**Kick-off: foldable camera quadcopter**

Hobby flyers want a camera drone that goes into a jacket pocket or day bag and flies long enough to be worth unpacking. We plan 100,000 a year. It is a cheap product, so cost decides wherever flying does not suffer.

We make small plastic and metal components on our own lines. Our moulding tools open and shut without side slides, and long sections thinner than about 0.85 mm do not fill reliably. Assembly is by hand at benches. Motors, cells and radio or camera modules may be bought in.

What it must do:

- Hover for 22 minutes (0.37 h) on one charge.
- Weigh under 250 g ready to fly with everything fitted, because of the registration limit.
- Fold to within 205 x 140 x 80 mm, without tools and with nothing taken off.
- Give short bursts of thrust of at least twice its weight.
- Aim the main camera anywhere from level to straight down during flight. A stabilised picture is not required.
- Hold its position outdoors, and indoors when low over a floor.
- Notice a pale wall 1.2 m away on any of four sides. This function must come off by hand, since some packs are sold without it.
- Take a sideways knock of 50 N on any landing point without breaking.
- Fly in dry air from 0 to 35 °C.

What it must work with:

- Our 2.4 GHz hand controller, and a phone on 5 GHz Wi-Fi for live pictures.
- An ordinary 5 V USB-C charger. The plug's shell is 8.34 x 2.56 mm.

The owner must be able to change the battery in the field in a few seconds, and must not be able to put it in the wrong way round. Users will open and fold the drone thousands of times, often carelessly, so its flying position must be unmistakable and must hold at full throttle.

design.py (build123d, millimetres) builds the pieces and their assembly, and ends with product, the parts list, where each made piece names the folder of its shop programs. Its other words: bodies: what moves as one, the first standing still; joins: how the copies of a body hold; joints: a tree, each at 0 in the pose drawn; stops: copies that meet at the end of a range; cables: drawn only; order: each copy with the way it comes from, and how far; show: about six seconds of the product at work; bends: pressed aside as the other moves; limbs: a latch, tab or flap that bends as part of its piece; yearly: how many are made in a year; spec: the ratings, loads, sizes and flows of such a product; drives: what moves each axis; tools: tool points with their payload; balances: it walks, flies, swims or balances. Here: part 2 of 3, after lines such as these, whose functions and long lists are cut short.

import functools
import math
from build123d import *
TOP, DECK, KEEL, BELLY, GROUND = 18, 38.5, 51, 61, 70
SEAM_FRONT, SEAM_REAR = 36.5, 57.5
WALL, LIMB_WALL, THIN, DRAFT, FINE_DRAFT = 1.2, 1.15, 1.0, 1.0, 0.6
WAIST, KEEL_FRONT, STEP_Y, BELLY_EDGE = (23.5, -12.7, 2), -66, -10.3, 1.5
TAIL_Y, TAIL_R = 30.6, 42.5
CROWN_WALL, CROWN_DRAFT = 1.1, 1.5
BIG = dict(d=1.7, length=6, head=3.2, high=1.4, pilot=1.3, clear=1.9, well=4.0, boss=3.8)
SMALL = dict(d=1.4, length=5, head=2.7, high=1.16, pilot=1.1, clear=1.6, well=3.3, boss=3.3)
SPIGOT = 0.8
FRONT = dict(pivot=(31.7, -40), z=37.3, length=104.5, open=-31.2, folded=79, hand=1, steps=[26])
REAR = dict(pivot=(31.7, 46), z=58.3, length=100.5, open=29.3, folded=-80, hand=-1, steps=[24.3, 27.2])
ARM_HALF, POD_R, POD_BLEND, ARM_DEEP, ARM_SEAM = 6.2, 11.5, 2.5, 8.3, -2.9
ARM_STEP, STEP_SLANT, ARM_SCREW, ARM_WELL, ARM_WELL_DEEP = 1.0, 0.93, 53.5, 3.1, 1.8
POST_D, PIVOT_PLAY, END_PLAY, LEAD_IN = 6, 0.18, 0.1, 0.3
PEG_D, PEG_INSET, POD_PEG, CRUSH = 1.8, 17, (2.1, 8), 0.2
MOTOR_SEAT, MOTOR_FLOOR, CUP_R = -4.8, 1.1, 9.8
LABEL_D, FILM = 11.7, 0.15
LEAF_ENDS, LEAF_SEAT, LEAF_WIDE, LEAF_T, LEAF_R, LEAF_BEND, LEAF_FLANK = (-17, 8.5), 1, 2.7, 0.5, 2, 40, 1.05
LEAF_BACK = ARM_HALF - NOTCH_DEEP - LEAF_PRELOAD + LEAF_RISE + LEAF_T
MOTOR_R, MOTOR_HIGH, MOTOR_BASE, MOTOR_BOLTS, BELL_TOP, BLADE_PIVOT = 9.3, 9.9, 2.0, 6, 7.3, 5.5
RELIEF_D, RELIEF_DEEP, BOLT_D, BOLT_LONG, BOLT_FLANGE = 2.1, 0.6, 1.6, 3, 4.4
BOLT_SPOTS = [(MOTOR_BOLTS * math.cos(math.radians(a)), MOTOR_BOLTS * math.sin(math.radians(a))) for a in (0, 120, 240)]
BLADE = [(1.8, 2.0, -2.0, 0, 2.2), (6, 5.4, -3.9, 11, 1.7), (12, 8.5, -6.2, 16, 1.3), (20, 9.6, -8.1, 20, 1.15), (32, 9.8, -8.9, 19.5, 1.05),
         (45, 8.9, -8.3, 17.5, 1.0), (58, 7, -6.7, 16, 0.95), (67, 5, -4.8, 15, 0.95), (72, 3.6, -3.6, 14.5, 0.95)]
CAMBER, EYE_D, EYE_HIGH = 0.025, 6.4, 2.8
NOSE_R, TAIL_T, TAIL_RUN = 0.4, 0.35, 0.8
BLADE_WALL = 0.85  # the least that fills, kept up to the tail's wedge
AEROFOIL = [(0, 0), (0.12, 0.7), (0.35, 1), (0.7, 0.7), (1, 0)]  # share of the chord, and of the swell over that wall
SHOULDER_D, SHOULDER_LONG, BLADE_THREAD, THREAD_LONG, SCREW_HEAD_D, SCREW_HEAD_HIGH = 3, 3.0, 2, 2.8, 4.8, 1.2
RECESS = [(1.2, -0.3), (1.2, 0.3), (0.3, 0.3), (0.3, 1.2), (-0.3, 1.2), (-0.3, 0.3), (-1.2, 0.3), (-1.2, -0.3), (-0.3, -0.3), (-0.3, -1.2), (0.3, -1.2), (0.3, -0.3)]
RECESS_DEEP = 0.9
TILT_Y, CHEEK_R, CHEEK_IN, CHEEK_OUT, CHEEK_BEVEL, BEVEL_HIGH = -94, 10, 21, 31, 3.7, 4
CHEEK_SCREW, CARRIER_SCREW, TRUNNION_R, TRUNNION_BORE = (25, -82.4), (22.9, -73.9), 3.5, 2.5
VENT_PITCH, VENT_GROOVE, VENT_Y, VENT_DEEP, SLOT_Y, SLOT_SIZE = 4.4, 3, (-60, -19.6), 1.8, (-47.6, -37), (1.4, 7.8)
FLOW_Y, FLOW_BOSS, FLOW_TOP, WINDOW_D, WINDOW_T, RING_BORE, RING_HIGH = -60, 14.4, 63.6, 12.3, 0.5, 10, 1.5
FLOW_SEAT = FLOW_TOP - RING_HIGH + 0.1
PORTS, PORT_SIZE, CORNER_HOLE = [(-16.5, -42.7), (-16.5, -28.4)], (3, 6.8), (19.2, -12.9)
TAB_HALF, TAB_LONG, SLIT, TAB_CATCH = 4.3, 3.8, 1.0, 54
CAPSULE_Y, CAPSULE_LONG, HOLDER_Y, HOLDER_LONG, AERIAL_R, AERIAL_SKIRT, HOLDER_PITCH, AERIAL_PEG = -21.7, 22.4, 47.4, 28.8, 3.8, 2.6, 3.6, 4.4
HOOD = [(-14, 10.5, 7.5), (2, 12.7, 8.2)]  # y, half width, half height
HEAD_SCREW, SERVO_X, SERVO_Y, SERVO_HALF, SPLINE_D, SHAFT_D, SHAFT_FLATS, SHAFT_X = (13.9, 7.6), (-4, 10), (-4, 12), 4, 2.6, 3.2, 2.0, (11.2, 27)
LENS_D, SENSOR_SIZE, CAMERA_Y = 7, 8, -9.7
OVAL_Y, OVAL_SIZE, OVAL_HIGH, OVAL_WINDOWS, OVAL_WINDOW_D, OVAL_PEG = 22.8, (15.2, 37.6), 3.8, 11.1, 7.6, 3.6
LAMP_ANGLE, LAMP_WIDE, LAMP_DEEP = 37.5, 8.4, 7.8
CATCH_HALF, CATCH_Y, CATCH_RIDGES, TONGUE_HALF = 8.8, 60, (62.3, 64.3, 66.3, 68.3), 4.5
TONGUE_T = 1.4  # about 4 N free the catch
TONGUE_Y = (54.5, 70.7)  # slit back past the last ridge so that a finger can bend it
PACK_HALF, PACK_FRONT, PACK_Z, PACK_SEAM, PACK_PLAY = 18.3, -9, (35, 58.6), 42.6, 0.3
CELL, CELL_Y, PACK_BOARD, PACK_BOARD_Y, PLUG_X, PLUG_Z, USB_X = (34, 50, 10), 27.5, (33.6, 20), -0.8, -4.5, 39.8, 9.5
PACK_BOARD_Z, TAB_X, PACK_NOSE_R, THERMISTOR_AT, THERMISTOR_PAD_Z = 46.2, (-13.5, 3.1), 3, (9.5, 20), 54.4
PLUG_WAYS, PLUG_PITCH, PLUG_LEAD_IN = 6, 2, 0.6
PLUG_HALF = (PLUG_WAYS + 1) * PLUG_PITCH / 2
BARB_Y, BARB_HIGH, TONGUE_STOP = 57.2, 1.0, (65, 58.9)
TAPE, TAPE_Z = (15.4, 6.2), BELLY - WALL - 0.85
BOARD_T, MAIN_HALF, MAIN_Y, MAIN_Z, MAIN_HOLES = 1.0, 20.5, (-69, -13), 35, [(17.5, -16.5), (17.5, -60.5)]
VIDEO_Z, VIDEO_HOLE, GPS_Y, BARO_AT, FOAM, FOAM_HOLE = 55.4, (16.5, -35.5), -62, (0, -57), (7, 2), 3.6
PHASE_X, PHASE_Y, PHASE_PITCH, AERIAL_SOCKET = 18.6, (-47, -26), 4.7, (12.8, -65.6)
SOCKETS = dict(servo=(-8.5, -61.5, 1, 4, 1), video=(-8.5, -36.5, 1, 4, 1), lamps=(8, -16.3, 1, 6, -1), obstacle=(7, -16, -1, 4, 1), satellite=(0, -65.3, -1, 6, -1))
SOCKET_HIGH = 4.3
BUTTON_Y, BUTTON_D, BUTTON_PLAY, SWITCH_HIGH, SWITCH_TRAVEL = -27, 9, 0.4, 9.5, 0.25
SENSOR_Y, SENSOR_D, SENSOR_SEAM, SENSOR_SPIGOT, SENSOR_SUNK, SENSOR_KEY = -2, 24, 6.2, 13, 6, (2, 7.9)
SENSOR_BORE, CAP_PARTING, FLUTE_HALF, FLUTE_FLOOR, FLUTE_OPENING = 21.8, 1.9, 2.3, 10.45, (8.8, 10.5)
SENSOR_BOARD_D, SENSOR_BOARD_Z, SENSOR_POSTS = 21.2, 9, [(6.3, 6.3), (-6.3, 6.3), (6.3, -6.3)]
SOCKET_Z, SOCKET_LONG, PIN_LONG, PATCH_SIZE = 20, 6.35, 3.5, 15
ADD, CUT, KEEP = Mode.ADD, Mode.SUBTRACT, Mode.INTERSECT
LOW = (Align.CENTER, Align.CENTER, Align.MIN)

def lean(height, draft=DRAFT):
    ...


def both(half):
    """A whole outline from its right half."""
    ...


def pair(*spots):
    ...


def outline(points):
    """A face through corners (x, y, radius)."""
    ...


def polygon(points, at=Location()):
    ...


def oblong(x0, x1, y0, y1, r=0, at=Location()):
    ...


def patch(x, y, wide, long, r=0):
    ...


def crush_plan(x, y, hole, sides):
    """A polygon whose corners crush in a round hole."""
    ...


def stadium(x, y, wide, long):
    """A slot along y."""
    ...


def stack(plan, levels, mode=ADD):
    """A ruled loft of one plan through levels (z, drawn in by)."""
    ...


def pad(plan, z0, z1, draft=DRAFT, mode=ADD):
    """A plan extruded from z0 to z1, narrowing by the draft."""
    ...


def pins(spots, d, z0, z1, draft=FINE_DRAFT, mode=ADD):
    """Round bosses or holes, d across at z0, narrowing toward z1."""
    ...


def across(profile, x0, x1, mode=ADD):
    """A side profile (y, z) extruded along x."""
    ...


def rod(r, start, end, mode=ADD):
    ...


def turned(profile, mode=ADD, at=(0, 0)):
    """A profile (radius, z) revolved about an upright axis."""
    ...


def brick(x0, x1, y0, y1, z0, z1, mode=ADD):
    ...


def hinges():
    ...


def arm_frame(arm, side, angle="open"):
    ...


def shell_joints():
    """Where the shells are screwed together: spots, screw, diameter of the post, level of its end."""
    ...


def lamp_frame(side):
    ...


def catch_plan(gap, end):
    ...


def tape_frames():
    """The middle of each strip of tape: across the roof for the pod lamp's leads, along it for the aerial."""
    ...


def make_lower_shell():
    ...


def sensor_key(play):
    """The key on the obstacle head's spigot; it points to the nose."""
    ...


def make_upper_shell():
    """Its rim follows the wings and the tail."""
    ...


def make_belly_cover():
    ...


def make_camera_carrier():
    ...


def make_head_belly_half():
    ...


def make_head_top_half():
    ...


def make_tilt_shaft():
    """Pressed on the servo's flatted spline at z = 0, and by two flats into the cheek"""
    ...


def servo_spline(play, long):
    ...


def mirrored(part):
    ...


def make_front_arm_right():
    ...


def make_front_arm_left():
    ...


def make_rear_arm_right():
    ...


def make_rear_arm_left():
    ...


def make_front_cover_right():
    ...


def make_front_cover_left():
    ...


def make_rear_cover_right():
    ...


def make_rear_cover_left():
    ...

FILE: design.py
def make_detent_leaf():
    """A strip along x with a nose at the origin, toward +z"""
    middle, bend = LEAF_R + LEAF_T / 2, math.radians(LEAF_BEND)
    foot = middle * math.tan(bend / 2)
    flank = foot + LEAF_FLANK + middle * math.tan(bend)
    half, rise = flank * math.cos(bend), flank * math.sin(bend)
    (start, end), skew, peak = LEAF_ENDS, LEAF_T / 2 * math.tan(bend / 2), LEAF_T / 2 / math.cos(bend)
    back = both([(0, rise + LEAF_T / 2 - peak, LEAF_R), (half - skew, 0, LEAF_R + LEAF_T)])
    face = both([(0, rise + LEAF_T / 2 + peak, LEAF_R + LEAF_T), (half + skew, LEAF_T, LEAF_R)])
    profile = [(start, 0, 0), *sorted(back), (end, 0, 0), (end, LEAF_T, 0), *sorted(face, reverse=True), (start, LEAF_T, 0)]
    with BuildPart() as leaf:
        extrude(outline(profile).moved(Plane.XZ.location), LEAF_WIDE / 2, both=True)
    return leaf.part


# Rotors

def blade_height(row, y):
    """The mean line of a blade section."""
    _, lead, trail, angle, _ = row
    chord = lead - trail
    return EYE_HIGH / 2 + y * math.tan(math.radians(angle)) - 4 * CAMBER * chord * ((y - (lead + trail) / 2) / chord) ** 2


def blade_section(row):
    """A cambered aerofoil with a round nose and a wedge for a tail; both thicken into the root."""
    x, lead, trail, _, thick = row
    wall = max(BLADE_WALL, 2 * thick - 2.6)
    start, end, shares = lead - NOSE_R, trail + TAIL_RUN, [share for share, _ in AEROFOIL]
    spot = lambda y, depth: (x, y, blade_height(row, y) + depth / 2)
    sides = [[spot(start + (end - start) * share, way * (wall + (thick - wall) * full)) for share, full in AEROFOIL] for way in (1, -1)]
    tail = [spot(trail, way * (wall - BLADE_WALL + TAIL_T)) for way in (1, -1)]
    nose = Edge.make_spline([sides[1][0], spot(lead, 0), sides[0][0]], parameters=[0, 0.5, 1])
    wedge = Wire.make_polygon([sides[0][-1], *tail, sides[1][-1]], close=False)
    return Face(Wire([nose, *(Edge.make_spline(points, parameters=shares) for points in sides), *wedge.edges()]))


@functools.cache
def make_blade_a():
    """Turns anticlockwise, seen from the drone's top."""
    with BuildPart() as blade:
        loft([blade_section(row) for row in BLADE])
        turned([(0, 0), (EYE_D / 2 - 0.1, 0), (EYE_D / 2, EYE_HIGH / 2), (EYE_D / 2 - 0.1, EYE_HIGH), (0, EYE_HIGH)])
        pins([(0, 0)], SHOULDER_D + 0.12, -1, EYE_HIGH + 1, 0, CUT)
    return blade.part


def make_blade_b():
    return mirrored(make_blade_a())


def make_blade_screw():
    """Shoulder screw, M2, class 8.8; z = 0 is the face of the shoulder that seats on the bell"""
    top = SHOULDER_LONG + SCREW_HEAD_HIGH
    with BuildPart() as screw:
        turned([(0, -THREAD_LONG), (BLADE_THREAD / 2 - 0.2, -THREAD_LONG), (BLADE_THREAD / 2, 0.2 - THREAD_LONG), (BLADE_THREAD / 2, 0), (SHOULDER_D / 2, 0), (SHOULDER_D / 2, SHOULDER_LONG),
                (SCREW_HEAD_D / 2, SHOULDER_LONG), (SCREW_HEAD_D / 2, top - 0.3), (SCREW_HEAD_D / 2 - 0.3, top), (0, top)])
        extrude(Face(Wire.make_polygon([(x, y, top) for x, y in RECESS])), RECESS_DEEP, dir=(0, 0, -1), mode=CUT)
    return screw.part


def make_motor_base():
    """With its two 1.5 x 4 x 2 ball bearings"""
    with BuildPart() as base:
        turned([(0.8, -0.8), (2.5, -0.8), (2.5, 0), (8, 0), (8, MOTOR_BASE), (2.5, MOTOR_BASE), (2.5, 6.6), (0.8, 6.6)])
        pins(BOLT_SPOTS, BOLT_D, 0, MOTOR_BASE, 0, CUT)
        brick(-9, -4.6, -1.8, 1.8, 0, MOTOR_BASE, CUT)
        with Locations(Rot(0, 0, 60), Rot(0, 0, -60)), Locations((5.6, 0, 0)):
            Cylinder(1.6, 6, mode=CUT)
    return base.part


def make_motor_stator():
    """Twelve wound teeth, 15 across and 3 thick"""
    with BuildPart() as stator:
        turned([(2.5, 3), (3.9, 3), (3.9, 6), (2.5, 6)])
        with Locations((0, 0, 4.5)):
            with PolarLocations(5.2, 12):
                Box(3, 1.8, 4.4)
            with PolarLocations(7.05, 12):
                Box(0.7, 2.9, 3)
    return stator.part


def make_motor_bell():
    """Steel ring with fourteen magnets, spoked cap with two M2 bosses, counterbored for the run-out of the blade screws, and the shaft"""
    with BuildPart() as bell:
        turned([(8.6, 2.5), (MOTOR_R, 2.5), (MOTOR_R, BELL_TOP + 0.4), (MOTOR_R - 0.4, BELL_TOP + 0.8), (7.8, BELL_TOP + 0.8), (7.8, BELL_TOP), (8.6, BELL_TOP)])
        with Locations((0, 0, 4.6)), PolarLocations(8.25, 14):
            Box(1, 2.9, 3.6)
        brick(-8.2, 8.2, -2.2, 2.2, BELL_TOP, BELL_TOP + 0.8)
        brick(-0.8, 0.8, -8.2, 8.2, BELL_TOP, BELL_TOP + 0.8)
        pins(pair((BLADE_PIVOT, 0)), 4.4, BELL_TOP - 0.3, MOTOR_HIGH, 0)
        pins([(0, 0)], 3.6, 6.7, MOTOR_HIGH - 0.4, 0)
        turned([(0, -1.5), (1.4, -1.5), (1.4, -0.9), (0.75, -0.9), (0.75, MOTOR_HIGH), (0, MOTOR_HIGH)])
        pins(pair((BLADE_PIVOT, 0)), BLADE_THREAD, BELL_TOP - 1, MOTOR_HIGH, 0, CUT)
        pins(pair((BLADE_PIVOT, 0)), RELIEF_D, MOTOR_HIGH - RELIEF_DEEP, MOTOR_HIGH, 0, CUT)
    return bell.part


# Belly fittings, each standing on z = 0

def oval_body(d):
    with BuildPart() as body:
        stack(stadium(0, 0, *OVAL_SIZE), [(0, d), (OVAL_HIGH - 1 - 0.4 * d, 0.3 + d), (OVAL_HIGH - d, 1.3 + 0.4 * d)])
    return body.part


def fitting_pegs(spots, root):
    pins(spots, PEG_D, root, -THIN, 0)


def make_oval_pod():
    windows = [(0, OVAL_WINDOWS), (0, -OVAL_WINDOWS)]
    with BuildPart() as pod:
        add(oval_body(0))
        add(oval_body(THIN), mode=CUT)
        pins(windows, OVAL_WINDOW_D + 2, OVAL_HIGH - 0.1, OVAL_HIGH + 0.3, 20)
        pins(windows, OVAL_WINDOW_D + 0.1, 1, OVAL_HIGH + 1, 0, CUT)
        fitting_pegs([(0, OVAL_PEG), (0, -OVAL_PEG)], OVAL_HIGH - 0.5)
    return pod.part


def make_pod_window():
    """z = 0 is the face of its flange that lies against the pod."""
    with BuildPart() as window:
        turned([(0, -0.2), (OVAL_WINDOW_D / 2 - 0.9, -0.2), (OVAL_WINDOW_D / 2 - 0.6, -1), (OVAL_WINDOW_D / 2 + 0.7, -1), (OVAL_WINDOW_D / 2 + 0.7, 0), (OVAL_WINDOW_D / 2, 0), (OVAL_WINDOW_D / 2, 1), (0, 1.2)])
    return window.part


def aerial_body(long, d):
    """Half a capsule along x, on a skirt."""
    r, end, high = AERIAL_R - d, long / 2 - AERIAL_R, AERIAL_SKIRT
    quarter = lambda side: Edge.make_three_point_arc((side * end, r, high), (side * (end + r * 0.5 ** 0.5), r * 0.5 ** 0.5, high), (side * (end + r), 0, high))
    with BuildPart() as body:
        revolve(Face(Wire([quarter(1), Edge.make_line((end + r, 0, high), (-end - r, 0, high)), quarter(-1), Edge.make_line((-end, r, high), (end, r, high))])), Axis((0, 0, high), (1, 0, 0)), 180)
        pad(lambda by=0: stadium(0, 0, 2 * r, long - 2 * d)(by).moved(Rot(0, 0, 90)), high, 0, -DRAFT)
    return body.part


def aerial_notch(end):
    with BuildPart() as notch:
        pad(oblong(end - 2, end + 2, -0.7, 0.7), -1, 3.2, 2)
    return notch.part


def make_aerial_capsule():
    with BuildPart() as capsule:
        add(aerial_body(CAPSULE_LONG, 0))
        add(aerial_body(CAPSULE_LONG, THIN), mode=CUT)
        add(aerial_notch(CAPSULE_LONG / 2), mode=CUT)
        fitting_pegs(pair((AERIAL_PEG, 0)), 5.7)
    return capsule.part


def make_aerial_holder():
    high = AERIAL_SKIRT
    with BuildPart() as holder:
        add(aerial_body(HOLDER_LONG, 0))
        add(aerial_body(HOLDER_LONG, THIN + 0.3), mode=CUT)
        for k in range(6):
            x, r = (k - 2.5) * HOLDER_PITCH, AERIAL_R
            revolve(Face(Wire.make_polygon([(x - 0.7, r + 0.2, high), (x + 0.7, r + 0.2, high), (x + 0.3, r - 0.4, high), (x - 0.3, r - 0.4, high)])), Axis((0, 0, high), (1, 0, 0)), 180, mode=CUT)
        for side in (1, -1):
            add(aerial_notch(side * HOLDER_LONG / 2), mode=CUT)
        fitting_pegs(pair((AERIAL_PEG, 0)), 5.4)
    return holder.part


def make_lens_ring():
    with BuildPart() as ring:
        turned([(RING_BORE / 2 - 0.2, 0), (WINDOW_D / 2, 0), (WINDOW_D / 2 - 0.03, RING_HIGH), (RING_BORE / 2 + 0.1, RING_HIGH)])
    return ring.part


def make_lens_window():
    with BuildPart() as window:
        Cylinder(WINDOW_D / 2, WINDOW_T, align=LOW)
    return window.part


def make_label():
    with BuildPart() as label:
        Cylinder(LABEL_D / 2, FILM, align=LOW)
    return label.part


def make_lead_tape():
    """Self-adhesive film that shuts a lead into its channel in the bay's roof"""
    with BuildPart() as tape:
        extrude(patch(0, 0, *TAPE, 0.5)(), FILM, dir=(0, 0, 1))
    return tape.part


def make_tail_lens():
    """Fills its notch in the tail; the origin is the centre of the tail's arc, on the seam."""
    high, near = BELLY - SEAM_REAR, TAIL_R - LAMP_DEEP + 0.05
    with BuildPart() as lens:
        turned([(near - 1, high - WALL), (TAIL_R - 2, high - WALL), (TAIL_R - WALL, high - 2), (TAIL_R - WALL + 0.05, 0), (TAIL_R, 0), (TAIL_R - 0.05, high - BELLY_EDGE), (TAIL_R - BELLY_EDGE, high), (near - 1, high)])
        pad(oblong(0.05 - LAMP_WIDE / 2, LAMP_WIDE / 2 - 0.05, near, TAIL_R + 2, 0.8), high, 0, -FINE_DRAFT, KEEP)
    return lens.part


# Battery

def pack_plan():
    return polygon(both([(PACK_HALF, PACK_FRONT, PACK_NOSE_R), (PACK_HALF, 68.9, 1.5), (0, 76.2, 40)]))


def catch_top():
    return catch_plan(0, [(CATCH_HALF, 71.7, 1.3), (0, 73.2, 30)])


def pack_body(d, end):
    way = 1 if end > PACK_SEAM else -1
    with BuildPart() as body:
        drawn_in = d + lean(end - PACK_SEAM, FINE_DRAFT)
        stack(pack_plan(), [(PACK_SEAM, d), (end - way * (0.5 + 0.7 * d), drawn_in), (end - way * d, drawn_in + 0.5 - 0.3 * d)])
        if way > 0:
            stack(catch_top(), [(end - 1.5, d), (BELLY - 0.9 - 0.4 * d, d + 0.06), (BELLY - d, 0.7 + 0.5 * d)])
    return body.part


def pack_ribs(z0, z1):
    """Slots for the board, and a stop behind the cells"""
    for side in (1, -1):
        for y in (PACK_BOARD_Y + 0.55, PACK_BOARD_Y - BOARD_T - 0.55):
            pad(oblong(side * (PACK_HALF - 2.2), side * (PACK_HALF - 0.6), y - 0.45, y + 0.45), z0, z1, -FINE_DRAFT)
        pad(oblong(side * 11, side * (PACK_HALF - 0.6), CELL_Y + CELL[1] / 2 + 0.3, CELL_Y + CELL[1] / 2 + 1.2), z0, z1, -FINE_DRAFT)


def plug_window():
    with BuildPart() as window:
        pad(patch(PLUG_X, PACK_FRONT, 2 * PLUG_HALF + 0.4, 4), PACK_Z[0] + 1.6, PACK_SEAM + 1, -DRAFT)
    return window.part


def make_battery_tray():
    with BuildPart() as tray:
        add(pack_body(0, PACK_Z[0]))
        add(pack_body(THIN, PACK_Z[0]), mode=CUT)
        pack_ribs(PACK_SEAM, PACK_Z[0] + 0.7)
        add(plug_window(), mode=CUT)
        # Opening for a USB-C plug, 8.34 x 2.56; the battery is pulled out to be charged
        pad(patch(USB_X, PACK_BOARD_Y - BOARD_T - 1.65, 9.6, 3.9, 0.6), PACK_Z[0] - 1, PACK_Z[0] + 2, 0, CUT)
        # Peephole for the charging lamp
        pins([(USB_X + 6, PACK_FRONT + 2.6)], 1.5, PACK_Z[0] - 1, PACK_Z[0] + 2, 0, CUT)
        # A cross-shaped post stops the catch before it is overstrained
        for size in ((0.9, 5), (5, 0.9)):
            pad(patch(0, TONGUE_STOP[0], *size), TONGUE_STOP[1], PACK_Z[0] + 0.7, -FINE_DRAFT)
        # Tongues that locate the lid
        for side in (1, -1):
            pad(oblong(side * (PACK_HALF - THIN - 1.1), side * (PACK_HALF - THIN - 0.1), 57, 65), PACK_SEAM + 1.5, PACK_Z[0] + 0.7, -DRAFT)
            pad(oblong(side * (PACK_HALF - THIN - 0.5), side * (PACK_HALF - 0.6), 57, 65), PACK_SEAM, PACK_Z[0] + 0.7, -DRAFT)
    return tray.part


def make_battery_lid():
    top = PACK_Z[1]
    with BuildPart() as lid:
        add(pack_body(0, top))
        add(pack_body(THIN, top), mode=CUT)
        pack_ribs(top - 6, top - 0.7)
        # The catch: a thicker tongue with four ridges and a barb
        stack(catch_top(), [(BELLY - TONGUE_T, THIN / 2), (BELLY - THIN + 0.05, THIN / 2)])
        for side in (1, -1):
            brick(side * TONGUE_HALF, side * (TONGUE_HALF + SLIT), TONGUE_Y[0] - SLIT, TONGUE_Y[1], top - 2, BELLY + 1, CUT)
        brick(-TONGUE_HALF, TONGUE_HALF, TONGUE_Y[0] - SLIT, TONGUE_Y[0], top - 2, top + 1, CUT)
        across([(TONGUE_Y[0] + 0.1, top - 0.2), (TONGUE_Y[0] + 0.1, top), (BARB_Y - 0.6, top + BARB_HIGH), (BARB_Y, top + BARB_HIGH), (BARB_Y, top - 0.2)], 0.4 - TONGUE_HALF, TONGUE_HALF - 0.4)
        for y in CATCH_RIDGES:
            pad(patch(0, y, 2 * TONGUE_HALF - 0.6, 1.1), BELLY - 0.1, BELLY + 0.5, 15)
    return lid.part


def make_cell():
    with BuildPart() as cell:
        Box(*CELL, align=LOW)
        fillet(cell.edges().filter_by(Axis.Y), 2)
    return cell.part


def make_thermistor():
    """Lies on the cell"""
    with BuildPart() as thermistor:
        extrude(stadium(0, 0, 2.6, 6)(), 0.6, dir=(0, 0, 1))
    return thermistor.part


def blade_contacts(levels, mode):
    """One for each way, through levels (y, larger by)."""
    for k in range(PLUG_WAYS):
        x = (k - (PLUG_WAYS - 1) / 2) * PLUG_PITCH
        loft([patch(x, 0, 0.5, 2.8)(-more).moved(Plane.XZ.offset(-y).location) for y, more in levels], ruled=True, mode=mode)


def make_battery_plug():
    """Six pointed blades at 2.0 pitch; the origin is on the mating axis, in the battery's front face"""
    with BuildPart() as plug:
        brick(-PLUG_HALF, PLUG_HALF, -9, -4, MAIN_Z - PLUG_Z, 2.4)
        brick(0.2 - PLUG_HALF, PLUG_HALF - 0.2, -4, -0.4, -2, 2.4)
        blade_contacts([(-0.4, 0), (4.4, 0), (5, -0.15)], ADD)
    return plug.part


def make_battery_socket():
    """A funnel leads each blade into its slot"""
    with BuildPart() as socket:
        brick(-PLUG_HALF, PLUG_HALF, 0.3, PACK_BOARD_Y - BOARD_T - PACK_FRONT, -2.3, 2.4)
        blade_contacts([(0.3, PLUG_LEAD_IN), (0.3 + 2 * PLUG_LEAD_IN, 0.02), (5.5, 0.02)], CUT)
    return socket.part


# Boards and modules

def bare_board(face, holes=()):
    with BuildPart() as board:
        extrude(face, BOARD_T, dir=(0, 0, 1))
        if holes:
            pins(holes, SMALL["clear"], 0, BOARD_T, 0, CUT)
    return board.part


def make_main_board():
    """Fitted turned over about x, so that its y is the product's -y."""
    return bare_board(oblong(-MAIN_HALF, MAIN_HALF, -MAIN_Y[0], -MAIN_Y[1], 2)(), [(x, -y) for x, y in pair(*MAIN_HOLES)])


def make_battery_board():
    return bare_board(patch(0, 0, *PACK_BOARD, 1)())


def make_obstacle_board():
    """Fitted turned over about x. Its three holes let it in one way only."""
    return bare_board(Face(Wire.make_circle(SENSOR_BOARD_D / 2)), [(x, -y) for x, y in SENSOR_POSTS])


def make_barometer_foam():
    with BuildPart() as foam:
        extrude(patch(0, 0, FOAM[0], FOAM[0], 1)(), FOAM[1], dir=(0, 0, 1))
    return foam.part


def make_barometer_collar():
    """Stands round the sensor and carries the foam that covers it."""
    with BuildPart() as collar:
        add(make_barometer_foam())
        pins([(0, 0)], FOAM_HOLE, 0, FOAM[1], 0, CUT)
    return collar.part


def make_video_module():
    """Its parts stand on z = 0: a shield under the vent and a socket under each port."""
    with BuildPart() as module:
        extrude(oblong(-19.5, 19.5, -52, -20, 1.5)(), BOARD_T, dir=(0, 0, -1))
        pins(pair(VIDEO_HOLE), SMALL["clear"], -BOARD_T, 0, 0, CUT)
        brick(-12.5, 12.5, -51, -31, 0, 2)
        for x, y in PORTS:
            brick(x - 1.4, x + 1.4, y - 3, y + 3, 0, 3.6)
            brick(x - 0.8, x + 0.8, y - 2.4, y + 2.4, 1, 3.6, CUT)
        for x, y in ((-10, -49.5), (1, -49.5), (8, -28)):
            brick(x - 4, x + 4, y - 2, y + 2, -BOARD_T - 1.8, -BOARD_T)
    return module.part


def make_camera_module():
    """Looks along +z; z = 0 is the front of its square holder."""
    with BuildPart() as camera:
        brick(-SENSOR_SIZE / 2, SENSOR_SIZE / 2, -SENSOR_SIZE / 2, SENSOR_SIZE / 2, -3.2, 0)
        turned([(0, 0), (LENS_D / 2, 0), (LENS_D / 2, 2.3), (2.6, 2.3), (1.4, 1.5), (0.7, 1.85), (0, 1.95)])
    return camera.part


def make_servo_case():
    with BuildPart() as case:
        brick(*SERVO_X, *SERVO_Y, -SERVO_HALF, SERVO_HALF)
        rod(2.6, (SERVO_X[1], 0, 0), (SERVO_X[1] + 1, 0, 0))
        rod(SPLINE_D / 2 + 0.05, (SERVO_X[1] - 3, 0, 0), (SERVO_X[1] + 1, 0, 0), CUT)
    return case.part


def make_servo_output():
    with BuildPart() as output:
        add(servo_spline(0, 2.8))
        pins([(0, 0)], SPLINE_D, -4, 0, 0)
    return output.part


def make_gps_module():
    """Its ceramic patch faces -z."""
    with BuildPart() as module:
        pad(patch(0, 0, PATCH_SIZE, PATCH_SIZE), 0, 3, 0)
        brick(-8, 8, -8, 8, 3, 3.8)
        brick(-6, 6, -7, 2.5, 3.8, 5.4)
        brick(-4, 4, 3.8, 8, 3.8, 6.6)
    return module.part


def make_lamp():
    with BuildPart() as lamp:
        brick(-2.5, 2.5, -1.8, 1.8, 0, 0.6)
        brick(-1.75, 1.75, -1.4, 1.4, 0.6, 1.3)
    return lamp.part


def lead_socket(ways):
    """JST SH, 1.0 pitch, upright, with its keyed plug in it."""
    half = ways / 2 + 1
    with BuildPart() as socket:
        brick(-half, half, -1.45, 1.45, 0, SOCKET_HIGH - 0.6)
        brick(0.5 - half, half - 0.5, -0.9, 1.1, SOCKET_HIGH - 0.6, SOCKET_HIGH)
    return socket.part


def make_socket_four_way():
    return lead_socket(4)


def make_socket_six_way():
    return lead_socket(6)


def make_aerial_socket():
    """U.FL, with its right-angle plug on it; the cable leaves along +y."""
    with BuildPart() as socket:
        brick(-1.3, 1.3, -1.3, 1.3, 0, 0.4)
        pins([(0, 0)], 2, 0.4, 2.5, 0)
        brick(-0.7, 0.7, 0, 3, 1.2, 2.5)
    return socket.part


def make_switch_body():
    with BuildPart() as body:
        brick(-3, 3, -3, 3, 0, 3.6)
        turned([(0, 2 - SWITCH_TRAVEL), (2.3, 2 - SWITCH_TRAVEL), (2.3, 3.2), (1.8, 3.2), (1.8, 3.6), (0, 3.6)], CUT)
    return body.part


def make_switch_plunger():
    with BuildPart() as plunger:
        turned([(0, 2), (2.25, 2), (2.25, 3.2), (1.75, 3.2), (1.75, 4), (1.5, SWITCH_HIGH), (0, SWITCH_HIGH)])
    return plunger.part


def make_power_button():
    """Clear, so that it carries the status light out. z = 0 is the shell's crown; the flange stands clear of it, so that the switch is never held down"""
    r, flange, end = BUTTON_D / 2, CROWN_WALL + BUTTON_PLAY, MAIN_Z - BOARD_T - SWITCH_HIGH - TOP
    with BuildPart() as button:
        turned([(0, -0.5), (r - 0.5, -0.5), (r, 0), (r, flange), (r + 1.1, flange), (r + 1.1, CROWN_WALL + 1.6), (r - 1, CROWN_WALL + 1.6), (r - 1.1, 0.7), (1.3, 0.7), (1.15, end), (0, end)])
    return button.part


def emitter_ports():
    """Four flutes up the outside of the dish. Each breaks through its wall in front of an emitter, under a bevelled lintel"""
    lintel, sill, edge = *FLUTE_OPENING, SENSOR_BOARD_D / 2
    profile = [(edge, lintel), (edge + 0.6, lintel), (edge + 2.4, lintel - 1.3), (edge + 2.4, TOP), (FLUTE_FLOOR - lean(TOP - sill), TOP), (FLUTE_FLOOR, sill)]
    with BuildPart() as ports:
        for k in range(4):
            loft([Face(Wire.make_polygon([(side * (FLUTE_HALF + (z - lintel) * lean(1)), y, z) for y, z in profile])).moved(Rot(0, 0, 90 * k)) for side in (1, -1)], ruled=True)
    return ports.part


def make_obstacle_base():
    """A dish with a keyed spigot, slit into four fingers that hold in the crown with about 12 N. Three posts carry the board.
    Its black wall parts the emitters from the cap, and its rim hides the airframe from the receivers"""
    r, bore, end, inner = SENSOR_D / 2, SENSOR_SPIGOT / 2 - 1.2, TOP + SENSOR_SUNK, SENSOR_BORE / 2
    with BuildPart() as base:
        stack(crush_plan(0, 0, SENSOR_SPIGOT, 12), [(TOP, -0.07), (end - LEAD_IN, 0), (end, LEAD_IN)])
        stack(sensor_key(0), [(TOP, 0), (end - LEAD_IN, 0.07), (end, LEAD_IN)])
        pins([(0, 0)], 2 * bore, TOP, end, -FINE_DRAFT, CUT)
        for angle in (45, -45):
            pad(oblong(-r, r, -SLIT / 2, SLIT / 2, at=Rot(0, 0, angle)), TOP, end, -DRAFT, CUT)
        turned([(inner + LEAD_IN, SENSOR_SEAM), (r, SENSOR_SEAM), (r - 0.1, TOP - 1.5), (r - 1.6, TOP), (0, TOP), (0, TOP - THIN), (inner - 1.1, TOP - THIN), (inner - 0.1, TOP - 2), (inner, SENSOR_SEAM + LEAD_IN)])
        # The wall steps in behind each flute, up to the port's sill
        for k in range(4):
            pad(oblong(-FLUTE_HALF - WALL, FLUTE_HALF + WALL, FLUTE_FLOOR - WALL, inner - 0.2, at=Rot(0, 0, 90 * k)), FLUTE_OPENING[1], TOP - THIN, -DRAFT)
        add(emitter_ports(), mode=CUT)
        pins(SENSOR_POSTS, 2.6, SENSOR_BOARD_Z, TOP - 0.9, -FINE_DRAFT)
        # A web ties each post to the wall
        for x, y in SENSOR_POSTS:
            pad(oblong(math.hypot(x, y), inner + 0.2, -WALL / 2, WALL / 2, at=Rot(0, 0, math.degrees(math.atan2(y, x)))), SENSOR_BOARD_Z, TOP - THIN, -FINE_DRAFT)
        pins(SENSOR_POSTS, SMALL["clear"] - 0.1, SENSOR_BOARD_Z, SENSOR_BOARD_Z - BOARD_T - LEAD_IN, 3)
        pad(patch(0, 0, 8.2, 2.2), TOP - THIN - 0.1, TOP, 0, CUT)
    return base.part


def make_obstacle_cap():
    """Black to the eye and clear to infrared. It covers the receivers only, and stands on the board inside the dish's rim"""
    r, foot = SENSOR_BORE / 2 - 0.05, SENSOR_BOARD_Z - BOARD_T
    with BuildPart() as cap:
        turned([(0, 0), (r - 1.1, 0), (r - 0.02, 1.1), (r, CAP_PARTING), (r - 0.07, foot), (r - 1.07, foot), (r - 1.14, 1.55), (r - 1.6, 1.05), (0, 1.05)])
    return cap.part


def header_pins(play, z0, z1, mode):
    pins([((k - 1.5) * 2, 0) for k in range(4)], 0.5 + play, z0, z1, 0, mode)


def make_obstacle_plug():
    """A stacking header. Its pins end inside the spigot, whose key enters 2.5 before them."""
    long = SOCKET_Z - SENSOR_BOARD_Z
    with BuildPart() as plug:
        brick(-4, 4, -1, 1, 0, long)
        header_pins(0, long, long + PIN_LONG, ADD)
    return plug.part


def make_obstacle_socket():
    with BuildPart() as socket:
        brick(-4.2, 4.2, -1.2, 1.2, 0, SOCKET_LONG)
        header_pins(0.04, 0, PIN_LONG + 0.5, CUT)
        pins([((k - 1.5) * 2, 0) for k in range(4)], 1.5, 0, 0.5, 55, CUT)
    return socket.part


def pan_screw(d, length, head, high, point):
    with BuildPart() as screw:
        turned([(0, -length), (d * (0.1 if point > 0.5 else 0.38), -length), (d / 2, point - length), (d / 2, 0), (head / 2, 0), (head / 2, 0.55 * high), (0.35 * head, high), (0, high)])
        extrude(Face(Wire.make_polygon([(x * head / 4.6, y * head / 4.6, high) for x, y in RECESS])), 0.6 * high, dir=(0, 0, -1), mode=CUT)
    return screw.part


def make_pivot_screw():
    return pan_screw(BIG["d"], BIG["length"], BIG["head"], BIG["high"], 0.8 * BIG["d"])


def make_case_screw():
    return pan_screw(SMALL["d"], SMALL["length"], SMALL["head"], SMALL["high"], 0.8 * SMALL["d"])


def make_motor_screw():
    with BuildPart() as screw:
        add(pan_screw(BOLT_D, BOLT_LONG, 3.2, 1.3, 0.2))
        pins([(0, 0)], BOLT_FLANGE, 0, 0.4, 0)
    return screw.part


# Where things stand. The four corners in the order front right, front left, rear right, rear left.

CORNERS = ["front right", "front left", "rear right", "rear left"]
ARMS = [arm_frame(arm, side) for arm, side in hinges()]
MOTORS = [place * Pos(arm["length"], 0, MOTOR_SEAT) * Rot(180, 0, 0) for place, (arm, _) in zip(ARMS, hinges())]
ROTOR_POSE = [(35, -3, -6), (28, -0.5, -2), (-34, 6.5, 3.5), (38, 0, -3)]
BELLS = [place * Rot(0, 0, 90 + pose[0]) for place, pose in zip(MOTORS, ROTOR_POSE)]
BLADE_SEATS = [bell * Pos(way * BLADE_PIVOT, 0, MOTOR_HIGH) for bell in BELLS for way in (1, -1)]
BLADE_TURNS = [90 - pose[0] + turn for pose in ROTOR_POSE for turn in pose[1:]]
BLADES = [seat * Pos(0, 0, (SHOULDER_LONG - EYE_HIGH) / 2) * Rot(0, 0, turn) for seat, turn in zip(BLADE_SEATS, BLADE_TURNS)]
BLADE_NAMES = ["Blade A-1", "Blade A-2", "Blade B-1", "Blade B-2", "Blade B-3", "Blade B-4", "Blade A-3", "Blade A-4"]
LEAVES = [Location(Plane((side * (arm["pivot"][0] - LEAF_BACK), arm["pivot"][1], arm["z"] - ARM_DEEP + LEAF_WIDE / 2), x_dir=(0, 1, 0), z_dir=(side, 0, 0))) for arm, side in hinges()]
HEAD = Pos(0, TILT_Y, KEEL)
FORWARD, OVER = Rot(90, 0, 0), Rot(180, 0, 0)
SHAFT = HEAD * Pos(SHAFT_X[0], 0, 0) * Rot(0, 90, 0)
PLUG = Pos(PLUG_X, PACK_FRONT, PLUG_Z)
SWITCH = Pos(0, BUTTON_Y, MAIN_Z - BOARD_T) * OVER
SOCKET_PLACES = {name: Pos(x, y, MAIN_Z) if way > 0 else Pos(x, y, MAIN_Z - BOARD_T) * OVER for name, (x, y, way, *_) in SOCKETS.items()}
COAX = Pos(*AERIAL_SOCKET, MAIN_Z - BOARD_T) * OVER
THERMISTOR = Pos(*THERMISTOR_AT, PACK_Z[0] + THIN + 2 * CELL[2])
LAMPS = [Pos(0, OVAL_Y - OVAL_WINDOWS - 0.6, BELLY), *(lamp_frame(side) * Pos(0, TAIL_R - 5, BELLY - WALL - 1.3) for side in (1, -1))]

if __name__ == "__main__":
    blade_a, blade_b, cell, lamp, camera = make_blade_a(), make_blade_b(), make_cell(), make_lamp(), make_camera_module()
    base, stator, bell, leaf, tail_lens, pod_window = make_motor_base(), make_motor_stator(), make_motor_bell(), make_detent_leaf(), make_tail_lens(), make_pod_window()
    pivot_screw, screw, motor_screw, blade_screw = make_pivot_screw(), make_case_screw(), make_motor_screw(), make_blade_screw()
    assembly = Compound(children=[
        Location() * make_lower_shell(),  # Lower shell-1
        Location() * make_upper_shell(),  # Upper shell-1
        Location() * make_belly_cover(),  # Belly cover-1
        Location() * make_camera_carrier(),  # Camera carrier-1
        ARMS[0] * make_front_arm_right(),  # Front arm right-1
        ARMS[1] * make_front_arm_left(),  # Front arm left-1
        ARMS[2] * make_rear_arm_right(),  # Rear arm right-1
        ARMS[3] * make_rear_arm_left(),  # Rear arm left-1
        ARMS[0] * make_front_cover_right(),  # Front cover right-1
        ARMS[1] * make_front_cover_left(),  # Front cover left-1
        ARMS[2] * make_rear_cover_right(),  # Rear cover right-1
        ARMS[3] * make_rear_cover_left(),  # Rear cover left-1
        ARMS[3] * Pos(ARM_SCREW, 0, 0) * make_label(),  # Label-1
        *[place * leaf for place in LEAVES],  # Detent leaf
        *[place * base for place in MOTORS],  # Motor base
        *[place * stator for place in MOTORS],  # Motor stator
        *[place * bell for place in BELLS],  # Motor bell
        *[BLADES[k] * blade_a for k in (0, 1, 6, 7)],  # Blade A
        *[BLADES[k] * blade_b for k in (2, 3, 4, 5)],  # Blade B
        *[place * blade_screw for place in BLADE_SEATS],  # Blade screw
        *[place * Pos(x, y, -MOTOR_FLOOR) * OVER * motor_screw for place in MOTORS for x, y in BOLT_SPOTS],  # Motor screw
        *[Pos(x, y, end + SPIGOT + WALL) * pivot_screw for spots, _, _, end in shell_joints()[:2] for x, y in spots],  # Pivot screw
        *[Pos(x, y, end + SPIGOT + WALL) * screw for spots, _, _, end in shell_joints()[2:] for x, y in spots],  # Shell screw
        *[place * Pos(ARM_SCREW, 0, -ARM_WELL_DEEP) * screw for place in ARMS],  # Arm screw
        *[Pos(x, y, KEEL + WALL) * screw for x, y in pair(CHEEK_SCREW)],  # Cheek screw
        *[Pos(x, y, DECK + WALL) * screw for x, y in pair(CARRIER_SCREW)],  # Carrier screw
        *[HEAD * Pos(x, y, -WALL) * OVER * screw for x, y in pair(HEAD_SCREW)],  # Head screw
        *[Pos(x, y, MAIN_Z - BOARD_T) * OVER * screw for x, y in pair(*MAIN_HOLES)],  # Board screw
        *[Pos(x, y, VIDEO_Z - BOARD_T) * OVER * screw for x, y in pair(VIDEO_HOLE)],  # Video screw
        HEAD * make_head_belly_half(),  # Head belly half-1
        HEAD * Rot(0, 180, 0) * make_head_top_half(),  # Head top half-1
        HEAD * make_servo_case(),  # Servo case-1
        SHAFT * make_servo_output(),  # Servo output-1
        SHAFT * make_tilt_shaft(),  # Tilt shaft-1
        HEAD * Pos(0, CAMERA_Y, 0) * FORWARD * camera,  # Camera module-1
        Pos(0, FLOW_Y, FLOW_SEAT - THIN) * camera,  # Camera module-2
        HEAD * Pos(0, HOOD[0][0] + LIMB_WALL + WINDOW_T + 0.06, 0) * FORWARD * make_lens_window(),  # Lens window-1
        Pos(0, FLOW_Y, FLOW_SEAT) * make_lens_ring(),  # Lens ring-1
        Pos(0, 0, VIDEO_Z) * make_video_module(),  # Video module-1
        Pos(0, CAPSULE_Y, BELLY - VENT_DEEP - 0.01) * make_aerial_capsule(),  # Aerial capsule-1
        Pos(0, HOLDER_Y, BELLY) * make_aerial_holder(),  # Aerial holder-1
        Pos(0, OVAL_Y, BELLY) * make_oval_pod(),  # Oval pod-1
        *[Pos(0, OVAL_Y + way * OVAL_WINDOWS, BELLY + OVAL_HIGH - THIN) * pod_window for way in (-1, 1)],  # Pod window
        *[lamp_frame(side) * Pos(0, 0, SEAM_REAR) * tail_lens for side in (1, -1)],  # Tail lens
        *[place * lamp for place in LAMPS],  # Lamp
        *[Pos(0, 0, TAPE_Z - FILM) * place * make_lead_tape() for place in tape_frames()],  # Lead tape
        Pos(0, 0, MAIN_Z) * OVER * make_main_board(),  # Main board-1
        Pos(*BARO_AT, MAIN_Z - BOARD_T) * OVER * make_barometer_collar(),  # Barometer collar-1
        Pos(*BARO_AT, MAIN_Z - BOARD_T - FOAM[1]) * OVER * make_barometer_foam(),  # Barometer foam-1
        *[SOCKET_PLACES[name] * make_socket_four_way() for name in ("servo", "video", "obstacle")],  # Socket four way
        *[SOCKET_PLACES[name] * make_socket_six_way() for name in ("lamps", "satellite")],  # Socket six way
        COAX * make_aerial_socket(),  # Aerial socket-1
        SWITCH * make_switch_body(),  # Switch body-1
        SWITCH * make_switch_plunger(),  # Switch plunger-1
        Pos(0, BUTTON_Y, TOP) * make_power_button(),  # Power button-1
        Pos(0, GPS_Y, TOP + CROWN_WALL) * make_gps_module(),  # Satellite module-1
        PLUG * make_battery_plug(),  # Battery plug-1
        PLUG * make_battery_socket(),  # Battery socket-1
        Location() * make_battery_tray(),  # Battery tray-1
        Location() * make_battery_lid(),  # Battery lid-1
        *[Pos(0, CELL_Y, PACK_Z[0] + THIN + k * CELL[2]) * cell for k in (0, 1)],  # Cell
        THERMISTOR * make_thermistor(),  # Thermistor-1
        Pos(0, PACK_BOARD_Y, PACK_BOARD_Z) * FORWARD * make_battery_board(),  # Battery board-1
        Pos(0, SENSOR_Y, 0) * make_obstacle_base(),  # Obstacle base-1
        Pos(0, SENSOR_Y, 0) * make_obstacle_cap(),  # Obstacle cap-1
        Pos(0, SENSOR_Y, SENSOR_BOARD_Z) * OVER * make_obstacle_board(),  # Obstacle board-1
        Pos(0, SENSOR_Y, SENSOR_BOARD_Z) * make_obstacle_plug(),  # Obstacle plug-1
        Pos(0, SENSOR_Y, SOCKET_Z) * make_obstacle_socket(),  # Obstacle socket-1
    ])


def made(name, material="ABS", finish="#1d1d1f plastic", **more):
    return {name: {"folder": name.lower().replace(" ", "_"), "material": material, "finish": finish, **more}}


def bought(name, what, grams, finish="black plastic", material="ABS", **more):
    return {name: {"bought": what, "grams": grams, "finish": finish, "material": material, **more}}


def tapped(d, pitch, spots, z0, z1, male=False):
    return [{"male": male, "d": d, "pitch": pitch, "from": [x, y, z0], "to": [x, y, z1]} for x, y in spots]


def copies(name, numbers):
    return [f"{name}-{k}" for k in numbers]


MOTOR = "brushless outrunner motor 1503, 2000 rpm/V, 7.4 V 4 A"
SERVO = "2 g micro servo, 5 V 0.2 A, gears 250:1"
TACTILE = "tactile switch 6 x 6 x 9.5, 12 V 50 mA"
ARM_NAMES = [f"{end} arm {side}-1" for end in ("Front", "Rear") for side in ("right", "left")]
COVER_NAMES = [name.replace("arm", "cover") for name in ARM_NAMES]
pieces = {}
for name in ("Lower shell", "Upper shell", "Camera carrier", *(n[:-2] for n in COVER_NAMES), "Head belly half", "Head top half", "Belly cover",
             "Aerial capsule", "Aerial holder", "Oval pod", "Battery tray", "Battery lid", "Obstacle base"):
    pieces |= made(name)
# The arms carry the warm motors
for name in ARM_NAMES:
    pieces |= made(name[:-2], "PC-ABS")
for name in ("Shell screw", "Arm screw", "Cheek screw", "Carrier screw", "Head screw", "Board screw", "Video screw"):
    pieces[name] = {"bought": "TAPPING 1.4x5", "finish": "blackened steel"}
pieces |= {
    **made("Blade A", "PA6-GF30"), **made("Blade B", "PA6-GF30"),
    # Blade screws go in with thread-locking compound, steel in steel
    **made("Blade screw", "bolt steel 23MnB4", "blackened steel", threads=tapped(BLADE_THREAD, 0.4, [(0, 0)], 0, -THREAD_LONG, True)),
    **made("Detent leaf", "stainless spring steel 301", "stainless steel", flexible=True),
    **made("Tilt shaft", "acetal (POM)", "white plastic"),
    **made("Lens ring", "ABS", "chrome"), **made("Lens window", "PC", "clear"), **made("Pod window", "PC", "clear"), **made("Power button", "PC", "clear"),
    **made("Tail lens", "PC", "#26242a plastic"), **made("Obstacle cap", "PC", "#14080a plastic"),
    **made("Label", "PET", "white plastic"), **made("Lead tape", "PET", "black plastic"), **made("Barometer foam", "foam", "black foam"), **made("Barometer collar", "foam", "black foam"),
    **made("Main board", "FR4", "blue plastic"), **made("Battery board", "FR4", "green plastic"), **made("Obstacle board", "FR4", "black plastic"),
    "Pivot screw": {"bought": "TAPPING 1.7x6", "finish": "blackened steel"},
    # No liquid compound comes near the arms. At 0.05 N m the flange of a motor screw bears with 12 MPa
    **bought("Motor screw", "washer-head screw M1.6 x 3, flange 4.4, with a dry nylon locking patch", 0.12, "zinc steel", "cold-heading steel C10C", threads=tapped(BOLT_D, 0.35, [(0, 0)], 0, -BOLT_LONG, True)),
    **bought("Motor base", MOTOR, 1.4, "black anodised aluminium", "aluminium 6061-T6", threads=tapped(BOLT_D, 0.35, BOLT_SPOTS, 0, MOTOR_BASE)),
    **bought("Motor stator", MOTOR, 3.2, "copper", "copper"),
    **bought("Motor bell", MOTOR, 3.6, "dark grey paint", "steel DC01", threads=tapped(BLADE_THREAD, 0.4, pair((BLADE_PIVOT, 0)), MOTOR_HIGH - RELIEF_DEEP, BELL_TOP - 0.3)),
    **bought("Servo case", SERVO, 1.9, "blue plastic"), **bought("Servo output", SERVO, 0.1, "white plastic", "acetal (POM)"),
    **bought("Switch body", TACTILE, 0.25), **bought("Switch plunger", TACTILE, 0.08),
    **bought("Camera module", "camera module 8 x 8 with flat lead, 2.8 V 0.1 W", 0.5),
    **bought("Video module", "5 GHz Wi-Fi video module with two camera inputs, 5 V 1.5 W", 3.8, "tin", "FR4"),
    **bought("Satellite module", "satellite receiver module 16 x 16 with patch aerial and compass, 3.3 V 0.1 W", 4.2, "beige plastic", "FR4"),
    **bought("Lamp", "LED 3528 on a 5 x 3.6 carrier with leads, 3 V 20 mA", 0.05, "yellow plastic", "FR4"),
    **bought("Cell", "lithium polymer pouch cell 103450, 3.7 V 2000 mAh 10C, with protection on the pack's board and a thermistor", 35, "aluminium", "aluminium 1050-H14"),
    **bought("Thermistor", "NTC thermistor 100k B4100, film type, with leads", 0.03, "orange plastic", "PET"),
    **bought("Battery plug", "blade connector plug, 6 ways at 2.0, 7 A a way", 0.7), **bought("Battery socket", "blade connector socket, 6 ways at 2.0, 7 A a way", 0.7),
    **bought("Socket four way", "JST SH socket with plug, 4 ways, 1 A", 0.12, "white plastic"), **bought("Socket six way", "JST SH socket with plug, 6 ways, 1 A", 0.16, "white plastic"),
    **bought("Obstacle plug", "stacking pin header connector plug, 4 ways at 2.0", 0.3), **bought("Obstacle socket", "header connector socket, 4 ways at 2.0", 0.2),
    **bought("Aerial socket", "U.FL coaxial connector, socket with plug, 50 ohm", 0.05, "brass", "brass C260"),
}

bodies = {
    "frame": ["Lower shell-1"],
    "camera": ["Head belly half-1", "Head top half-1", "Head screw-1", "Head screw-2", "Servo case-1", "Camera module-1", "Lens window-1"],
    "battery": ["Battery tray-1", "Battery lid-1", "Cell-1", "Cell-2", "Thermistor-1", "Battery board-1", "Battery socket-1"],
    "button": ["Power button-1", "Switch plunger-1"],  # the button only lies on the plunger
}
# The battery's halves are welded ultrasonically, on a ridge that melts away and is left out
# The cells, the thermistor, the label, the foams and the satellite module are stuck on with adhesive tape
# The obstacle head is plugged in and pulled off by hand
# Black neutral-cure silicone over its board and round the board's edge holds board and cap, and lets no light through to the receivers
joins = [[a + "-1", b + "-1", how] for a, b, how in (
    ("Belly cover", "Lower shell", "snap"), ("Lens ring", "Belly cover", "glue"), ("Aerial capsule", "Belly cover", "glue"), ("Aerial holder", "Lower shell", "glue"),
    ("Oval pod", "Lower shell", "glue"), ("Lamp", "Lower shell", "glue"), ("Label", "Rear cover left", "glue"), ("Satellite module", "Upper shell", "glue"),
    ("Obstacle socket", "Upper shell", "glue"), ("Obstacle base", "Upper shell", "press"), ("Obstacle cap", "Obstacle base", "glue"), ("Obstacle board", "Obstacle base", "glue"),
    ("Obstacle plug", "Obstacle board", "solder"), ("Battery plug", "Main board", "solder"), ("Switch body", "Main board", "solder"), ("Barometer collar", "Main board", "glue"),
    ("Barometer foam", "Barometer collar", "glue"),
    ("Battery socket", "Battery board", "solder"), ("Battery lid", "Battery tray", "weld"), ("Cell", "Battery tray", "glue"),
    ("Servo case", "Head belly half", "glue"), ("Camera module", "Head belly half", "glue"), ("Lens window", "Head belly half", "glue"),
    ("Tilt shaft", "Servo output", "press"), ("Aerial socket", "Main board", "solder"))]
joins += [["Cell-2", "Cell-1", "glue"], ["Thermistor-1", "Cell-2", "glue"], ["Camera module-2", "Belly cover-1", "glue"]]
joins += [[name, "Main board-1", "solder"] for name in copies("Socket four way", (1, 2, 3)) + copies("Socket six way", (1, 2))]
for k in (1, 2):
    joins += [[f"Pod window-{k}", "Oval pod-1", "glue"], [f"Tail lens-{k}", "Lower shell-1", "glue"], [f"Lamp-{k + 1}", f"Tail lens-{k}", "glue"], [f"Lead tape-{k}", "Lower shell-1", "glue"]]

CATCH_BEND = 4.5
# Each blade swings freely from lying on its neighbour, out past radial, until it meets it again; the rotor's spin alone holds it out
BLADE_SWINGS = [[0, 185], [0, 253], [-2.5, 184], [-2.5, 253], [0, 253], [0, 185], [0, 185], [0, 253]]
joints = [
    {"name": "tilt", "type": "hinge", "on": "frame", "moves": "camera", "at": [0, TILT_Y, KEEL], "axis": [-1, 0, 0], "range": [0, 90]},
    {"name": "battery", "type": "slide", "on": "frame", "moves": "battery", "at": [0, 30, 47], "axis": [0, 1, 0], "range": [0, 84], "comes_out": True,
     "after": {"catch": CATCH_BEND}, "holds_by": ["Battery lid-1", "Lower shell-1"]},
    {"name": "button", "type": "slide", "on": "frame", "moves": "button", "at": [0, BUTTON_Y, TOP], "axis": [0, 0, 1], "range": [0, SWITCH_TRAVEL], "holds_by": "hand"},
]
stops = [{"joint": "battery", "at": 0, "between": ["Battery lid-1", "Lower shell-1"]},
         {"joint": "button", "at": 0, "between": ["Switch plunger-1", "Switch body-1"]}, {"joint": "button", "at": SWITCH_TRAVEL, "between": ["Switch plunger-1", "Switch body-1"]}]
# 2000 rpm/V gives 4.8 mN m an ampere above 0.2 A idle, in a winding of 0.9 ohm. Hover asks 8 mN m and 1.9 A at 4,750 rpm, and warms it by 30 K;
# a long climb at 3 A by 75 K, which PC-ABS bears. 4 A, for seconds, gives 7,200 rpm and 1.4 N a rotor, 2.3 times the weight in all.
drives = [{"joint": "tilt", "by": ["Servo output-1", "Servo case-1"], "rated": 0.015, "peak": 0.03, "speed": 60}]
folded, blades_open, arm_groups = {}, {}, []
for k, (corner, (arm, side)) in enumerate(zip(CORNERS, hinges())):
    n, swing = k + 1, abs(arm["folded"] - arm["open"])
    bolts = copies("Motor screw", range(3 * k + 1, 3 * k + 4))
    bodies[f"{corner} arm"] = [ARM_NAMES[k], COVER_NAMES[k], f"Motor base-{n}", f"Motor stator-{n}", f"Arm screw-{n}", *bolts] + ["Label-1"] * (corner == "rear left")
    bodies[f"{corner} rotor"] = [f"Motor bell-{n}", *copies("Blade screw", (2 * n - 1, 2 * n))]
    # The pegs locate the cover, and the rim of the pod is solvent-cemented: a knock of 50 N on a front foot puts 4 MPa on that seam
    joins += [[COVER_NAMES[k], ARM_NAMES[k], how] for how in ("press", "glue")]
    # Nothing locks a front arm, but its long leg passes only when the rear arm is in
    after = {"after": {CORNERS[k + 2] + " fold": abs(REAR["folded"] - REAR["open"])}} if arm is FRONT else {}
    joints.append({"name": f"{corner} fold", "type": "hinge", "on": "frame", "moves": f"{corner} arm", "at": list(ARMS[k].position), "axis": [0, 0, side * arm["hand"]],
                   "range": [0, swing], "holds_by": [f"Detent leaf-{n}", ARM_NAMES[k]], **after})
    stops += [{"joint": f"{corner} fold", "at": at, "between": [ARM_NAMES[k], "Upper shell-1"]} for at in (0, swing)]
    joints.append({"name": f"{corner} rotor", "type": "hinge", "on": f"{corner} arm", "moves": f"{corner} rotor", "at": list(MOTORS[k].position), "axis": [0, 0, -side * arm["hand"]]})
    drives.append({"joint": f"{corner} rotor", "by": [f"Motor stator-{n}", f"Motor bell-{n}"], "rated": 0.013, "peak": 0.018, "speed": 45000})
    folded[f"{corner} fold"] = swing
    for j, way in ((2 * k, 1), (2 * k + 1, -1)):
        name = f"{corner} blade {j % 2 + 1}"
        bodies[name] = [BLADE_NAMES[j]]
        blades_open[name] = BLADE_TURNS[j] if way > 0 else 180 - BLADE_TURNS[j]
        joints.append({"name": name, "type": "hinge", "on": f"{corner} rotor", "moves": name, "at": list(BLADE_SEATS[j].position), "axis": [0, 0, way], "range": BLADE_SWINGS[j], "holds_by": "load"})
    arm_groups.append({"group": corner, "steps": [
        {"put": [ARM_NAMES[k]]}, {"put": [f"Motor base-{n}", f"Motor stator-{n}", f"Motor bell-{n}"], "from": [0, 0, -1], "travel": 15},
        {"put": bolts, "from": [0, 0, 1], "travel": 10}, {"put": [COVER_NAMES[k]], "from": [0, 0, 1], "travel": 10}, {"put": [f"Arm screw-{n}"], "from": [0, 0, 1], "travel": 10}]})


def put(way, travel, *names):
    return {"put": [name if name[0] == "@" or name[-1].isdigit() else name + "-1" for name in names], "from": way, "travel": travel}


def group(name, first, *steps):
    return {"group": name, "steps": [{"put": first}, *steps]}


UP, DOWN = [0, 0, 1], [0, 0, -1]
order = [
    *arm_groups,
    group("main board", ["Main board-1"], put(UP, 10, "Battery plug", "Socket four way-1", "Socket four way-2", "Socket six way-1"),
          put(DOWN, 10, "Socket four way-3", "Socket six way-2", "Aerial socket", "Barometer collar"), put(DOWN, 10, "Barometer foam"), put(DOWN, 10, "Switch body", "Switch plunger")),
    group("top", ["Upper shell-1"], put(UP, 50, "Power button", "Satellite module", "Obstacle socket")),
    group("servo", ["Servo case-1", "Servo output-1"], put([1, 0, 0], 8, "Tilt shaft")),
    group("head", ["Head belly half-1"], put(DOWN, 15, "@servo"), put(DOWN, 15, "Lens window"), put(DOWN, 15, "Camera module"), put(DOWN, 15, "Head top half"),
          put(DOWN, 15, "Head screw-1", "Head screw-2")),
    group("cover", ["Belly cover-1"], put(DOWN, 15, "Camera module-2", "Video module"), put(DOWN, 15, "Video screw-1", "Video screw-2"), put(UP, 10, "Lens ring", "Aerial capsule")),
    group("pod", ["Oval pod-1"], put(DOWN, 8, "Pod window-1", "Pod window-2")),
    *(group(f"tail lamp {k}", [f"Tail lens-{k}"], put(DOWN, 6, f"Lamp-{k + 1}")) for k in (1, 2)),
    group("battery board", ["Battery board-1"], put([0, -1, 0], 8, "Battery socket")),
    group("battery", ["Battery tray-1"], put(UP, 15, "@battery board"), put(UP, 15, "Cell-1"), put(UP, 15, "Cell-2"), put(UP, 10, "Thermistor"), put(UP, 25, "Battery lid")),
    group("obstacle board", ["Obstacle board-1"], put(UP, 8, "Obstacle plug")),
    group("obstacle head", ["Obstacle base-1"], put(DOWN, 15, "@obstacle board"), put(DOWN, 10, "Obstacle cap")),
    {"put": ["Lower shell-1"]},
    put(UP, 10, "@tail lamp 1", "@tail lamp 2", "Lamp-1"), put(UP, 10, "@pod"), put(UP, 10, "Aerial holder"), put(DOWN, 30, "Lead tape-1", "Lead tape-2"),
    put(DOWN, 25, "@main board"), put(DOWN, 15, *copies("Board screw", range(1, 5))),
    *(put(DOWN, 15, "@" + corner) for corner in CORNERS), put(DOWN, 15, *copies("Detent leaf", range(1, 5))),
    put(DOWN, 50, "@top"), put(UP, 20, *copies("Pivot screw", range(1, 5)), *copies("Shell screw", range(1, 5))),
    put(UP, 20, "Camera carrier"), put(UP, 20, "Carrier screw-1", "Carrier screw-2"), put(UP, 25, "@head"), put(UP, 20, "@cover"), put(UP, 20, "Cheek screw-1", "Cheek screw-2"),
    put(UP, 5, "Label"),
    put(DOWN, 12, "Blade A-2", "Blade A-4", "Blade B-1", "Blade B-3"), put(DOWN, 12, "Blade A-1", "Blade A-3", "Blade B-2", "Blade B-4"), put(DOWN, 12, *copies("Blade screw", range(1, 9))),
    put([0, 1, 0], 90, "@battery"), put(DOWN, 15, "@obstacle head"),
]


def cable(d, colour, *runs):
    """A lead along runs (body, points), smooth through all of them."""
    stations = [(body, Vector(point)) for body, points in runs for point in points]
    steps = [(b - a).normalized() for (_, a), (_, b) in zip(stations, stations[1:])]
    ways = [(a + b).normalized() for a, b in zip(steps[:1] + steps, steps + steps[-1:])]
    return {"d": d, "finish": f"{colour} plastic", "through": [[body, [round(v, 2) for v in point], [round(v, 3) for v in way]] for (body, point), way in zip(stations, ways)]}


def shifted(place, points):
    return [(place * Pos(point)).position for point in points]


def socket_way(name, number):
    """How far that way lies from the middle of its socket, along x."""
    *_, ways, first = SOCKETS[name]
    return first * ((ways + 1) / 2 - number)


def socket_mouth(name, number):
    """The last two points of a lead that enters that way of the socket."""
    return shifted(SOCKET_PLACES[name], [(socket_way(name, number), 0, z) for z in (SOCKET_HIGH + 2, SOCKET_HIGH)])
